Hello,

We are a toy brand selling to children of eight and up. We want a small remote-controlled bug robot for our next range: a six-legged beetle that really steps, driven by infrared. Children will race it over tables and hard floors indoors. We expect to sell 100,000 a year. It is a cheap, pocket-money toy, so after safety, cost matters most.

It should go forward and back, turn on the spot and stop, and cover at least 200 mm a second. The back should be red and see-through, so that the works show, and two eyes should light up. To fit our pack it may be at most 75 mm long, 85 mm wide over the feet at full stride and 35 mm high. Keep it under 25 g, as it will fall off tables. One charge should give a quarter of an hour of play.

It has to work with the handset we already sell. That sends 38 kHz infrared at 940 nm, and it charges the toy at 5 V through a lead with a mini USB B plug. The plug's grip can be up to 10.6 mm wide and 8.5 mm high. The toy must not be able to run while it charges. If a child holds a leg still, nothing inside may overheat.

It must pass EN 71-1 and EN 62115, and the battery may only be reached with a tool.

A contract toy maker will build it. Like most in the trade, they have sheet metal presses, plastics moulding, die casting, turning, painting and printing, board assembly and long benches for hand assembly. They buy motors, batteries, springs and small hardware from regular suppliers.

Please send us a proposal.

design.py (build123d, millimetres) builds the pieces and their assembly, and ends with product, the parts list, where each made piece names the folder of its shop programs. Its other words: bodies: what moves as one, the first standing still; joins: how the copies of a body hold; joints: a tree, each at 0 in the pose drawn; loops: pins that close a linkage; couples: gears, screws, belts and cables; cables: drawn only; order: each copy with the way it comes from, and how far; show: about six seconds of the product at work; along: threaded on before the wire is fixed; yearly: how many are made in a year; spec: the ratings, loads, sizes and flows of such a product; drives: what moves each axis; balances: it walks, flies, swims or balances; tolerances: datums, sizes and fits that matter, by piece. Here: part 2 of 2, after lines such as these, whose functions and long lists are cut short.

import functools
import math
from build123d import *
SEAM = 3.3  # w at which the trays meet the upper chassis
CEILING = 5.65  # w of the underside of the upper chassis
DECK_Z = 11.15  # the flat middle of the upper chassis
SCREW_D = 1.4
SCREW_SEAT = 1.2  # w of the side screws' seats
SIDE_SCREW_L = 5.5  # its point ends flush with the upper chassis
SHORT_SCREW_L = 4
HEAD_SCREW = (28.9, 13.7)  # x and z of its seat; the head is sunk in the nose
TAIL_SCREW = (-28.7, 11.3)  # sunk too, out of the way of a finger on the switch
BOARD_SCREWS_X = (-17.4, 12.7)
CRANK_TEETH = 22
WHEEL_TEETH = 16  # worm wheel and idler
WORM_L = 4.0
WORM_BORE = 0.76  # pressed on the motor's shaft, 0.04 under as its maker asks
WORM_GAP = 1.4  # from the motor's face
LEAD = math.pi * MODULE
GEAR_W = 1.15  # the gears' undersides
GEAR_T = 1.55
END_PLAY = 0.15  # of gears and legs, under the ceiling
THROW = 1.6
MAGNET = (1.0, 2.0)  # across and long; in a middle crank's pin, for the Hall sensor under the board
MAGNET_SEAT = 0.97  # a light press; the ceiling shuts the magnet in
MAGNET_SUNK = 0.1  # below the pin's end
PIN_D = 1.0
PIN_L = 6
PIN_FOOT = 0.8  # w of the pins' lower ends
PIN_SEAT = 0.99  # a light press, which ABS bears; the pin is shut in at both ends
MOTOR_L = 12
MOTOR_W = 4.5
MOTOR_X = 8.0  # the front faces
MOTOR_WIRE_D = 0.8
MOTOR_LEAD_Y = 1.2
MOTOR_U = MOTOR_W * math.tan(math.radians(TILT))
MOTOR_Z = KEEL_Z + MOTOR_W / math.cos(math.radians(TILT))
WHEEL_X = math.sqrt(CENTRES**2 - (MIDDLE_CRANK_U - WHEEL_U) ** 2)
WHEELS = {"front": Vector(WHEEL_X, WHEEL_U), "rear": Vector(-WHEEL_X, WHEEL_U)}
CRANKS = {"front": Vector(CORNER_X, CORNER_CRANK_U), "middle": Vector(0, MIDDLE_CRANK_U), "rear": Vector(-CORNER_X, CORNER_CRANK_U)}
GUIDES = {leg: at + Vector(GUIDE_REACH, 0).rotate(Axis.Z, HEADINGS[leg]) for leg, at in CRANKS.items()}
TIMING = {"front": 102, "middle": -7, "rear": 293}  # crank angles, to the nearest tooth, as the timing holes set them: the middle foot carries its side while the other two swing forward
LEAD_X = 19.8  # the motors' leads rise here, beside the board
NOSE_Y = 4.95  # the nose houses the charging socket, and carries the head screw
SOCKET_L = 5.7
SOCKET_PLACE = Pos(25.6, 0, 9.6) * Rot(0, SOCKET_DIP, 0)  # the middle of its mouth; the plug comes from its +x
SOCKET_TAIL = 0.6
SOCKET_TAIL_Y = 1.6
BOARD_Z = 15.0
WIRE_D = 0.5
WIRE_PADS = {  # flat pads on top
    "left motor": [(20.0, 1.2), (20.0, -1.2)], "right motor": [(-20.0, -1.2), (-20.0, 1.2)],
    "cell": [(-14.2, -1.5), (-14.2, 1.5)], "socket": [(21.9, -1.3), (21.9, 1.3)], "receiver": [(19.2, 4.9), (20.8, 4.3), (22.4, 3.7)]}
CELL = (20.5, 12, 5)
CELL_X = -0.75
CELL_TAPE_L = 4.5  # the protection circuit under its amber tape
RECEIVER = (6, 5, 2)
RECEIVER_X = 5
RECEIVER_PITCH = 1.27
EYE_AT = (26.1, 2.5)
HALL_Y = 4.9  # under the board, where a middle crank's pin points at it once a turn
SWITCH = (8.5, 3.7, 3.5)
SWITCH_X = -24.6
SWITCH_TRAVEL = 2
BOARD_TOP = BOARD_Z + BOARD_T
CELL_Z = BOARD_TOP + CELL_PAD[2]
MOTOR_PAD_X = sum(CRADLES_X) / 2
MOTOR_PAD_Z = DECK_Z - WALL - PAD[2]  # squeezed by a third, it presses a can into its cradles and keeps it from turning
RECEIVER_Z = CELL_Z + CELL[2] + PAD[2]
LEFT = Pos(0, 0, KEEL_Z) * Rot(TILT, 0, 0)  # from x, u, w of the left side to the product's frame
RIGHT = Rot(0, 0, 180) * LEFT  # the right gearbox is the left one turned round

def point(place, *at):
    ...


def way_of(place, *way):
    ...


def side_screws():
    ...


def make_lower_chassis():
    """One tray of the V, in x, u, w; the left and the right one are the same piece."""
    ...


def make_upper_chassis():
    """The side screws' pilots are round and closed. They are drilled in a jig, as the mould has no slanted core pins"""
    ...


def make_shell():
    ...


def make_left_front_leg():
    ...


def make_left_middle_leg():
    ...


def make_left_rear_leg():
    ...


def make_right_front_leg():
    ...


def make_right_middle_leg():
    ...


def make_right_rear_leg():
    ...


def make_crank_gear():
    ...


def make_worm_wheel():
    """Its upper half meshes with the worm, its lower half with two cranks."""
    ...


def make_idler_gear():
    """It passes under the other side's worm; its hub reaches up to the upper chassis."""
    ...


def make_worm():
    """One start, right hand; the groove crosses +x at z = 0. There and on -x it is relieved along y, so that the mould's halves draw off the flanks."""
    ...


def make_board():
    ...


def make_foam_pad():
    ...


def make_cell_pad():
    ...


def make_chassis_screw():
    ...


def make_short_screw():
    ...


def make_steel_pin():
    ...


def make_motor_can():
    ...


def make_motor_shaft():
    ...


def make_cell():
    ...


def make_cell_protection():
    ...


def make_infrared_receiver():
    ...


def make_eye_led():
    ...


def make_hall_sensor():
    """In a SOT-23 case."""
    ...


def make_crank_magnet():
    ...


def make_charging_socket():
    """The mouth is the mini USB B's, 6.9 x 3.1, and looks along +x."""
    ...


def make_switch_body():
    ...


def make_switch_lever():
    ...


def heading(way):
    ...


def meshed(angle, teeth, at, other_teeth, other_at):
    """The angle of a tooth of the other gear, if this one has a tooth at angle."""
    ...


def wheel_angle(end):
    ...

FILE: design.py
def crank_angle(leg):
    if leg == "middle":
        return TIMING[leg]
    angle, tooth = meshed(wheel_angle(leg), WHEEL_TEETH, WHEELS[leg], CRANK_TEETH, CRANKS[leg]), 360 / CRANK_TEETH
    return angle + round((TIMING[leg] - angle) / tooth) * tooth


def crank_pin(leg):
    return CRANKS[leg] + Vector(THROW, 0).rotate(Axis.Z, crank_angle(leg))


def on_side(side, at, w, angle=0.0):
    """The place of a piece at x, u, w of the left side, or of its mirror image on the right."""
    if side == "left":
        return LEFT * Pos(at.X, at.Y, w) * Rot(0, 0, angle)
    return RIGHT * Pos(-at.X, at.Y, w) * Rot(0, 0, 180 - angle)


def leg_place(side, leg):
    return on_side(side, crank_pin(leg), 0, heading(GUIDES[leg] - crank_pin(leg)))


def motor_place(side):
    """The left side's motor lies in front, the right side's behind."""
    return (LEFT if side == "left" else RIGHT) * Pos(MOTOR_X, MOTOR_U, MOTOR_W) * Plane((0, 0, 0), (0, 1, 0), (-1, 0, 0)).location


def worm_place(side):
    tooth = wheel_angle("front") if side == "left" else 180 - wheel_angle("rear")
    tooth_x = WHEEL_X + (tooth + 90) / 360 * WHEEL_TEETH * LEAD
    return motor_place(side) * Pos(0, 0, WORM_GAP) * Rot(0, 0, (tooth_x - MOTOR_X + WORM_GAP) / LEAD * 360)


SIDES = {"left": LEFT, "right": RIGHT}
DRIVEN_END = {"left": "front", "right": "rear"}  # where the worm wheel is; the idler is at the other end
IDLER_END = {"left": "rear", "right": "front"}
SWITCH_PLACE = Pos(SWITCH_X, 0, BOARD_Z) * Rot(0, 0, 90) * Rot(180, 0, 0)

if __name__ == "__main__":
    tray, crank, wheel, idler, worm = make_lower_chassis(), make_crank_gear(), make_worm_wheel(), make_idler_gear(), make_worm()
    pin, long_screw, short_screw, can, shaft = make_steel_pin(), make_chassis_screw(), make_short_screw(), make_motor_can(), make_motor_shaft()
    pad, led, hall, magnet = make_foam_pad(), make_eye_led(), make_hall_sensor(), make_crank_magnet()
    assembly = Compound(children=[
        Location() * make_upper_chassis(),  # Upper chassis-1
        *[place * tray for place in SIDES.values()],  # Lower chassis
        Location() * make_shell(),  # Shell-1
        leg_place("left", "front") * make_left_front_leg(),  # Left front leg-1
        leg_place("left", "middle") * make_left_middle_leg(),  # Left middle leg-1
        leg_place("left", "rear") * make_left_rear_leg(),  # Left rear leg-1
        leg_place("right", "front") * make_right_front_leg(),  # Right front leg-1
        leg_place("right", "middle") * make_right_middle_leg(),  # Right middle leg-1
        leg_place("right", "rear") * make_right_rear_leg(),  # Right rear leg-1
        *[on_side(side, at, GEAR_W, crank_angle(leg)) * crank for side in SIDES for leg, at in CRANKS.items()],  # Crank gear
        *[on_side(side, crank_pin("middle"), CEILING - END_PLAY - MAGNET_SUNK) * magnet for side in SIDES],  # Crank magnet
        *[on_side(side, WHEELS[end], GEAR_W, wheel_angle(end)) * wheel for side, end in DRIVEN_END.items()],  # Worm wheel
        *[on_side(side, WHEELS[end], GEAR_W, wheel_angle(end)) * idler for side, end in IDLER_END.items()],  # Idler gear
        *[on_side(side, at, PIN_FOOT) * pin for side in SIDES for at in GUIDES.values()],  # Guide pin
        *[on_side(side, at, PIN_FOOT) * pin for side in SIDES for at in WHEELS.values()],  # Gear axle
        *[motor_place(side) * can for side in SIDES],  # Motor can
        *[motor_place(side) * shaft for side in SIDES],  # Motor shaft
        *[worm_place(side) * worm for side in SIDES],  # Worm
        *[place * Pos(x, u, SCREW_SEAT) * Rot(180, 0, 0) * long_screw for place in SIDES.values() for x, u, _ in side_screws()],  # Chassis screw
        *[Pos(x, 0, z) * Rot(180, 0, 0) * short_screw for x, z in (HEAD_SCREW, TAIL_SCREW)],  # Shell screw
        *[Pos(x, 0, BOARD_TOP) * short_screw for x in BOARD_SCREWS_X],  # Board screw
        Pos(0, 0, BOARD_Z) * make_board(),  # Board-1
        *[Pos(EYE_AT[0], way * EYE_AT[1], BOARD_TOP) * led for way in (1, -1)],  # Eye LED
        *[Pos(0, way * HALL_Y, BOARD_Z) * Rot(180, 0, 0) * hall for way in (1, -1)],  # Hall sensor
        SWITCH_PLACE * make_switch_body(),  # Switch body-1
        SWITCH_PLACE * make_switch_lever(),  # Switch lever-1
        SOCKET_PLACE * make_charging_socket(),  # Charging socket-1
        *[Pos(x, 0, z) * pad for x, z in ((MOTOR_PAD_X, MOTOR_PAD_Z), (-MOTOR_PAD_X, MOTOR_PAD_Z), (RECEIVER_X, CELL_Z + CELL[2]))],  # Foam pad
        Pos(CELL_X + CELL_TAPE_L / 2, 0, BOARD_TOP) * make_cell_pad(),  # Cell pad-1
        Pos(CELL_X, 0, CELL_Z) * make_cell(),  # Cell-1
        Pos(CELL_X, 0, CELL_Z) * make_cell_protection(),  # Cell protection-1
        Pos(RECEIVER_X, 0, RECEIVER_Z) * make_infrared_receiver(),  # Infrared receiver-1
    ])

MOTOR = "coreless motor 6 x 12, shaft 0.8, 3.7 V, 48000 rpm"
AXLE = f"ISO2338 {PIN_D:g}x{PIN_L}"
CELL_NAME = "lithium polymer pouch cell 501220, 3.7 V, 0.08 Ah, 20C, with protection circuit"
SWITCH_NAME = "miniature slide switch SS-12D00G5, SPDT, lever 5, 0.5 A 50 V, pins clipped"
RATIO = CRANK_TEETH / WHEEL_TEETH
LEGS = [(side, leg) for side in SIDES for leg in CRANKS]
NUMBER = {"left": 1, "right": 2}
NORMAL = {side: way_of(place, 0, 0, 1) for side, place in SIDES.items()}
FORWARD = {"left": NORMAL["left"], "right": way_of(RIGHT, 0, 0, -1)}  # the cranks turn about these to walk ahead


def leg_copy(side, leg):
    return f"{side.capitalize()} {leg} leg-1"


def crank_copy(side, leg):
    return f"Crank gear-{LEGS.index((side, leg)) + 1}"


def side_copies(piece, side, count):
    return [f"{piece}-{(NUMBER[side] - 1) * count + k + 1}" for k in range(count)]


def side_joints(side):
    hinge = lambda name, place, on="body", axis=FORWARD[side]: {"name": name, "type": "hinge", "on": on, "moves": name, "at": point(place, 0, 0, 0), "axis": axis}
    return [
        *[hinge(f"{side} {leg} crank", on_side(side, at, GEAR_W + GEAR_T / 2)) for leg, at in CRANKS.items()],
        *[hinge(f"{side} {leg} leg", on_side(side, crank_pin(leg), MOTOR_W), f"{side} {leg} crank") for leg in CRANKS],
        hinge(f"{side} worm wheel", on_side(side, WHEELS[DRIVEN_END[side]], SEAM)),
        hinge(f"{side} idler", on_side(side, WHEELS[IDLER_END[side]], SEAM)),
        hinge(f"{side} rotor", motor_place(side), axis=(1, 0, 0))]


def side_couples(side):
    n, middle, driven, other = NUMBER[side], f"{side} middle crank", DRIVEN_END[side], IDLER_END[side]
    wheel, idler = f"Worm wheel-{n}", f"Idler gear-{n}"
    return [
        {"follows": f"{side} worm wheel", "drive": middle, "ratio": -RATIO, "between": [wheel, crank_copy(side, "middle")]},
        {"follows": f"{side} rotor", "drive": f"{side} worm wheel", "ratio": -WHEEL_TEETH, "between": [f"Worm-{n}", wheel]},
        {"follows": f"{side} {driven} crank", "drive": f"{side} worm wheel", "ratio": -1 / RATIO, "between": [crank_copy(side, driven), wheel]},
        {"follows": f"{side} idler", "drive": middle, "ratio": -RATIO, "between": [idler, crank_copy(side, "middle")]},
        {"follows": f"{side} {other} crank", "drive": f"{side} idler", "ratio": -1 / RATIO, "between": [crank_copy(side, other), idler]}]


def side_steps(side):
    """A gearbox is loaded lying flat, and its whole train is meshed in sight, with the timing jig's three pins in the cranks.
    The jig comes off, the legs go on, the motor's leads are fed through their slot, and the five steel pins guide the tray onto the upper chassis."""
    n, up, down = NUMBER[side], NORMAL[side], way_of(SIDES[side], 0, 0, -1)
    lay = lambda *copies: {"put": list(copies), "from": up, "travel": 30}
    return [
        {"group": f"{side} motor", "steps": [{"put": [f"Motor can-{n}", f"Motor shaft-{n}"]}, {"put": [f"Worm-{n}"], "from": way_of(motor_place(side), 0, 0, 1), "travel": 8}]},
        {"group": f"{side} magnet crank", "steps": [{"put": [crank_copy(side, "middle")]}, {"put": [f"Crank magnet-{n}"], "from": up, "travel": 8}]},
        {"group": f"{side} gearbox", "steps": [
            {"put": [f"Lower chassis-{n}"]}, lay(*side_copies("Guide pin", side, 3), *side_copies("Gear axle", side, 2)),
            lay(f"@{side} magnet crank"), lay(*[crank_copy(side, leg) for leg in ("front", "rear")]), lay(f"Worm wheel-{n}", f"Idler gear-{n}"), lay(f"@{side} motor"), lay(*[leg_copy(side, leg) for leg in CRANKS])]},
        {"put": [f"@{side} gearbox"], "from": down, "travel": 30},
        {"put": side_copies("Chassis screw", side, 4), "from": down, "travel": 12}]


def wire(finish, *through, d=WIRE_D):
    return {"d": d, "finish": finish, "through": [["body", at, way] for at, way in through]}


def on_pad(part, k, way, d=WIRE_D):
    """A lead's end lies on its pad, where the iron reaches it from above."""
    return (*WIRE_PADS[part][k], BOARD_TOP + d / 2), way


def motor_lead(side, k):
    """From the motor's back up through the slot, round the board's edge, and in a loop of slack to its pad."""
    turn, x, back = 1 if side == "left" else -1, LEAD_X + (0.5, -0.5)[k], MOTOR_X + MOTOR_L
    from_motor = [
        [((back - 0.4, MOTOR_LEAD_Y, MOTOR_Z), (1, 0.8, 0.1)), ((back + 0.8, 4.2, 7.4), (-0.2, 1, 0.7))],
        [((back - 0.4, -MOTOR_LEAD_Y, MOTOR_Z), (1, 0.7, 0.3)), ((back + 1, 1.2, 7.8), (0, 1, 0.2)), ((x + 0.3, 4.4, 8.5), (-0.5, 1, 0.6))]][k]
    to_board = [((x, NOSE_Y + 0.5, DECK_Z + 0.5), ABOVE), ((x, 7.0, BOARD_TOP), ABOVE), ((x, 4.0, BOARD_TOP + 3.7), (0, -1, 0))]
    turned = [((turn * at[0], turn * at[1], at[2]), (turn * way[0], turn * way[1], way[2])) for at, way in from_motor + to_board]
    return wire((RED, BLUE)[k], *turned, on_pad(f"{side} motor", 1 - k, (0, -turn, -1), MOTOR_WIRE_D), d=MOTOR_WIRE_D)


def socket_lead(k):
    """From the socket's tail out over the nose's cheek, and round the board's edge to its pad."""
    way = (-1, 1)[k]
    return wire((RED, BLACK)[k], (point(SOCKET_PLACE, -SOCKET_L - SOCKET_TAIL, way * SOCKET_TAIL_Y, 0), (0, way, 0.1)), ((21.4, way * 4.7, BOARD_Z - 0.9), (0.6, way, 0.1)),
                ((22.5, way * 6.3, BOARD_TOP - 0.3), ABOVE), ((21.9, way * 4.2, BOARD_TOP + 2), (-0.1, -way, 0)), on_pad("socket", k, (0, -way, -0.8)))


ABOVE, BELOW, AHEAD, BEHIND = (0, 0, 1), (0, 0, -1), (1, 0, 0), (-1, 0, 0)
RED, BLUE, BLACK = "red plastic", "blue plastic", "black plastic"

product = {
    "name": "Six-legged infrared toy bug robot",
    "yearly": 100000,
    "pieces": {
        "Shell": {"folder": "shell", "material": "PC", "finish": "clear #f01008 plastic"},
        "Upper chassis": {"folder": "upper_chassis", "material": "ABS", "finish": "white plastic"},
        "Lower chassis": {"folder": "lower_chassis", "material": "ABS", "finish": "white plastic"},
        **{f"{side.capitalize()} {leg} leg": {"folder": f"{side}_{leg}_leg", "material": "PA6", "finish": "white plastic"} for side, leg in LEGS},
        "Crank gear": {"folder": "crank_gear", "material": "acetal (POM)", "finish": "white plastic"},
        "Worm wheel": {"folder": "worm_wheel", "material": "PA6", "finish": "white plastic"},
        "Idler gear": {"folder": "idler_gear", "material": "PA6", "finish": "white plastic"},
        "Worm": {"folder": "worm", "material": "acetal (POM)", "finish": "white plastic"},
        "Board": {"folder": "board", "material": "FR4", "finish": "green"},
        "Foam pad": {"folder": "foam_pad", "material": "foam", "finish": "light grey foam"},
        "Cell pad": {"folder": "cell_pad", "material": "foam", "finish": "light grey foam"},
        "Guide pin": {"bought": AXLE, "material": "stainless steel", "finish": "steel"},
        "Gear axle": {"bought": AXLE, "material": "stainless steel", "finish": "steel"},
        "Chassis screw": {"bought": f"TAPPING {SCREW_D}x{SIDE_SCREW_L}", "finish": "nickel"},
        "Shell screw": {"bought": f"TAPPING {SCREW_D}x{SHORT_SCREW_L}", "finish": "nickel"},
        "Board screw": {"bought": f"TAPPING {SCREW_D}x{SHORT_SCREW_L}", "finish": "nickel"},
        "Motor can": {"bought": MOTOR, "material": "steel, nickel plated", "finish": "nickel", "grams": 1.33},
        "Motor shaft": {"bought": MOTOR, "material": "stainless steel", "finish": "steel", "grams": 0.07},
        "Cell": {"bought": CELL_NAME, "material": "foil pouch, lithium polymer", "finish": "silver foil", "grams": 2.0},
        "Cell protection": {"bought": CELL_NAME, "material": "circuit board under polyimide tape", "finish": "#e08a10 plastic", "grams": 0.3},
        "Infrared receiver": {"bought": "infrared receiver module 38 kHz, 940 nm, 2.5 to 5.5 V, 6 x 5 x 2", "material": "epoxy", "finish": "black plastic", "grams": 0.12},
        "Eye LED": {"bought": "LED 0805 with dome lens, amber, 2 V 5 mA", "material": "epoxy", "finish": "#ffc020 plastic", "grams": 0.01},
        "Hall sensor": {"bought": "linear Hall sensor SOT-23, 2.7 to 6.5 V, 6 mA, 14 mV/mT at 5 V", "material": "epoxy", "finish": "black plastic", "grams": 0.01},
        "Crank magnet": {"bought": "neodymium magnet N35, 1 x 2, ground to 0.02, nickel plated", "material": "neodymium magnet, nickel plated", "finish": "nickel", "grams": 0.01},
        "Charging socket": {"bought": "mini USB B socket, short body, solder tails, 5 V 1 A", "material": "brass, nickel plated", "finish": "nickel", "grams": 0.4},
        "Switch body": {"bought": SWITCH_NAME, "material": "zinc steel", "finish": "zinc steel", "grams": 0.24},
        "Switch lever": {"bought": SWITCH_NAME, "material": "pom", "finish": "black plastic", "grams": 0.04},
    },
    "tolerances": {  # the press fits stay tight at the top of their bands
        "Worm": {"features": [{"at": [0, 0, WORM_L / 2], "d": WORM_BORE, "size": [-0.03, 0.03]}]},
        "Crank gear": {"features": [{"at": [THROW, 0, CEILING - END_PLAY - GEAR_W - MAGNET[1] / 2], "d": MAGNET_SEAT, "size": [-0.03, 0.01]}]},
        "Lower chassis": {"features": [{"at": [at.X, at.Y, GEAR_W], "d": PIN_SEAT, "size": [-0.05, 0.01]} for at in (*GUIDES.values(), *WHEELS.values())]},
    },
    "bodies": {
        "body": ["Upper chassis-1"],
        **{f"{side} {leg} leg": [leg_copy(side, leg)] for side, leg in LEGS},
        **{f"{side} {leg} crank": [crank_copy(side, leg), *([f"Crank magnet-{NUMBER[side]}"] if leg == "middle" else [])] for side, leg in LEGS},
        **{f"{side} worm wheel": [f"Worm wheel-{n}"] for side, n in NUMBER.items()},
        **{f"{side} idler": [f"Idler gear-{n}"] for side, n in NUMBER.items()},
        **{f"{side} rotor": [f"Motor shaft-{n}", f"Worm-{n}"] for side, n in NUMBER.items()},
        "switch lever": ["Switch lever-1"],
    },
    "joins": [
        *[[pin, f"Lower chassis-{n}", "press"] for side, n in NUMBER.items() for pin in side_copies("Guide pin", side, 3) + side_copies("Gear axle", side, 2)],
        *[[f"Worm-{n}", f"Motor shaft-{n}", "press"] for n in NUMBER.values()],
        *[[f"Crank magnet-{n}", crank_copy(side, "middle"), "press"] for side, n in NUMBER.items()],
        *[[copy, "Board-1", "solder"] for copy in ("Eye LED-1", "Eye LED-2", "Hall sensor-1", "Hall sensor-2", "Switch body-1")],
        # The pads are double-sided tape and can be peeled off
        *[[f"Foam pad-{n}", other, "glue"] for n in NUMBER.values() for other in ("Upper chassis-1", f"Motor can-{n}")],
        ["Cell pad-1", "Board-1", "glue"], ["Cell pad-1", "Cell-1", "glue"], ["Foam pad-3", "Cell-1", "glue"], ["Foam pad-3", "Infrared receiver-1", "glue"],
        ["Cell protection-1", "Cell-1", "glue"],  # the cell is sold with it welded to its tabs and taped down
    ],
    "joints": [
        *side_joints("left"), *side_joints("right"),
        {"name": "switch", "type": "slide", "on": "body", "moves": "switch lever", "at": point(SWITCH_PLACE, 0, 0, SWITCH[2]), "axis": way_of(SWITCH_PLACE, 1, 0, 0), "range": [-SWITCH_TRAVEL, 0]},
    ],
    "loops": [{"between": [f"{side} {leg} leg", "body"], "type": "slot", "at": point(on_side(side, GUIDES[leg], MOTOR_W), 0, 0, 0), "axis": NORMAL[side], "along": way_of(leg_place(side, leg), 1, 0, 0)} for side, leg in LEGS],
    "couples": [*side_couples("left"), *side_couples("right")],
    # At 36,000 rpm a motor gives 0.08 mN m, and 0.3 at stall; the worm passes on 0.4 of that, 22 times over.
    "drives": [{"joint": f"{side} middle crank", "by": [f"Motor can-{n}", f"Motor shaft-{n}"], "rated": 0.0007, "peak": 0.0026, "speed": 9800, "brake": False} for side, n in NUMBER.items()],
    "balances": True,  # it walks; until the controller has set the sides half a turn apart it may rock on its middle feet, and an end of the keel brush the floor
    # Supply rails
    #   VBAT   the cell, 3.7 V, 0.27 A running and 0.9 A with both motors stalled; it feeds the two H-bridges
    #   VCC    VBAT through the slide switch in RUN, 27 mA: controller, receiver, eyes, Hall sensors and the bridges' logic; without it the bridges are off
    #   VBUS   the socket, 5 V, 70 mA to the charger, which reaches the cell only with the switch in OFF
    # Left (front) motor: bridge U2, two leads to J3. Right (rear) motor: bridge U3, two leads to J4. Each bridge gives 1.8 A.
    # Each bridge returns through a 0.33 ohm shunt that the controller reads. A motor runs on 0.12 A and stalls on 0.43: after half a second
    # above 0.3 A its bridge is shut off until the handset's stick is let go, so each stall warms the can by 2 K at most.
    # The controller also adds up each motor's heat from its shunt, restarts included, and shuts the bridge off at a limit to be found by test.
    # Whenever the toy is switched on, that sum starts close to the limit.
    # Each Hall sensor gives a pulse for every turn of its side's cranks; on a straight run the controller holds the two sides half a turn apart.
    # Receiver: three leads to J5, and from there to the controller U1. Cell: two leads to BT1. Socket: two leads to J2.
    # The eyes, the Hall sensors and the switch are soldered on the board, and the board is programmed, before it goes in. Then the leads are laid round its edge and
    # soldered on flat pads on top, the cell's last; their slack lets the board be lifted. The stop button is on the handset, and acts through the controller.
    "cables": [
        *[motor_lead(side, k) for side in SIDES for k in (0, 1)],
        wire(RED, ((CELL_X - CELL[0] / 2, 2.5, CELL_Z + 4), BEHIND), ((-17.2, 0.5, CELL_Z + 3.8), (-0.2, -1, -0.2)), ((-16.2, -1.9, CELL_Z + 1.4), (0.6, 0, -1)), on_pad("cell", 0, (1, 0, -0.7))),
        wire(BLACK, ((CELL_X - CELL[0] / 2, 4.0, CELL_Z + 2.5), BEHIND), on_pad("cell", 1, (0, -1, -0.8))),
        socket_lead(0), socket_lead(1),
        *[wire(finish, ((RECEIVER_X + RECEIVER[0] / 2 + 1, k * RECEIVER_PITCH, RECEIVER_Z + 0.6), AHEAD), ((CELL_X + CELL[0] / 2 + 6.5, y - 1 + k / 2, CELL_Z + 2), (1, 0.3, -0.7)), on_pad("receiver", 1 - k, (1, 0.1, -0.3)))
          for finish, k, (_, y) in zip((RED, BLUE, BLUE), (1, 0, -1), WIRE_PADS["receiver"])],
    ],
    "order": [
        {"put": ["Upper chassis-1"]},
        {"put": ["Charging socket-1"], "from": ABOVE, "travel": 15},
        {"put": ["Foam pad-1", "Foam pad-2"], "from": BELOW, "travel": 10},
        *side_steps("left"), *side_steps("right"),
        {"group": "board", "steps": [{"put": ["Board-1"]}, {"put": ["Eye LED-1", "Eye LED-2"], "from": ABOVE, "travel": 5}, {"put": ["Hall sensor-1", "Hall sensor-2"], "from": BELOW, "travel": 5}, {"put": ["Switch body-1", "Switch lever-1"], "from": BELOW, "travel": 8}]},
        {"put": ["@board"], "from": ABOVE, "travel": 15},
        {"put": ["Board screw-1", "Board screw-2"], "from": ABOVE, "travel": 12},
        {"put": ["Cell pad-1"], "from": ABOVE, "travel": 10},
        {"put": ["Cell-1", "Cell protection-1"], "from": ABOVE, "travel": 10},
        {"put": ["Foam pad-3"], "from": ABOVE, "travel": 10},
        {"put": ["Infrared receiver-1"], "from": ABOVE, "travel": 10},
        {"put": ["Shell-1"], "from": ABOVE, "travel": 20},
        {"put": ["Shell screw-1", "Shell screw-2"], "from": BELOW, "travel": 15},
    ],
    "show": [
        {"light": True, "seconds": 0.3}, {"move": {"left middle crank": 180}, "seconds": 0.4},
        {"move": {"left middle crank": 1080, "right middle crank": 900}, "seconds": 2.4, "steady": True},
        {"move": {"left middle crank": 540, "right middle crank": 1440}, "seconds": 1.4, "steady": True},
        {"move": {"left middle crank": 180, "right middle crank": 1080}, "seconds": 1.0, "steady": True},
        {"move": {"switch": -SWITCH_TRAVEL}, "seconds": 0.3}, {"light": False, "seconds": 0.2},
    ],
    "spec": {"size": [65, 70, 30], "grams": 18, "volts": 3.7, "watts": 1.0, "run_hours": 0.25},
}
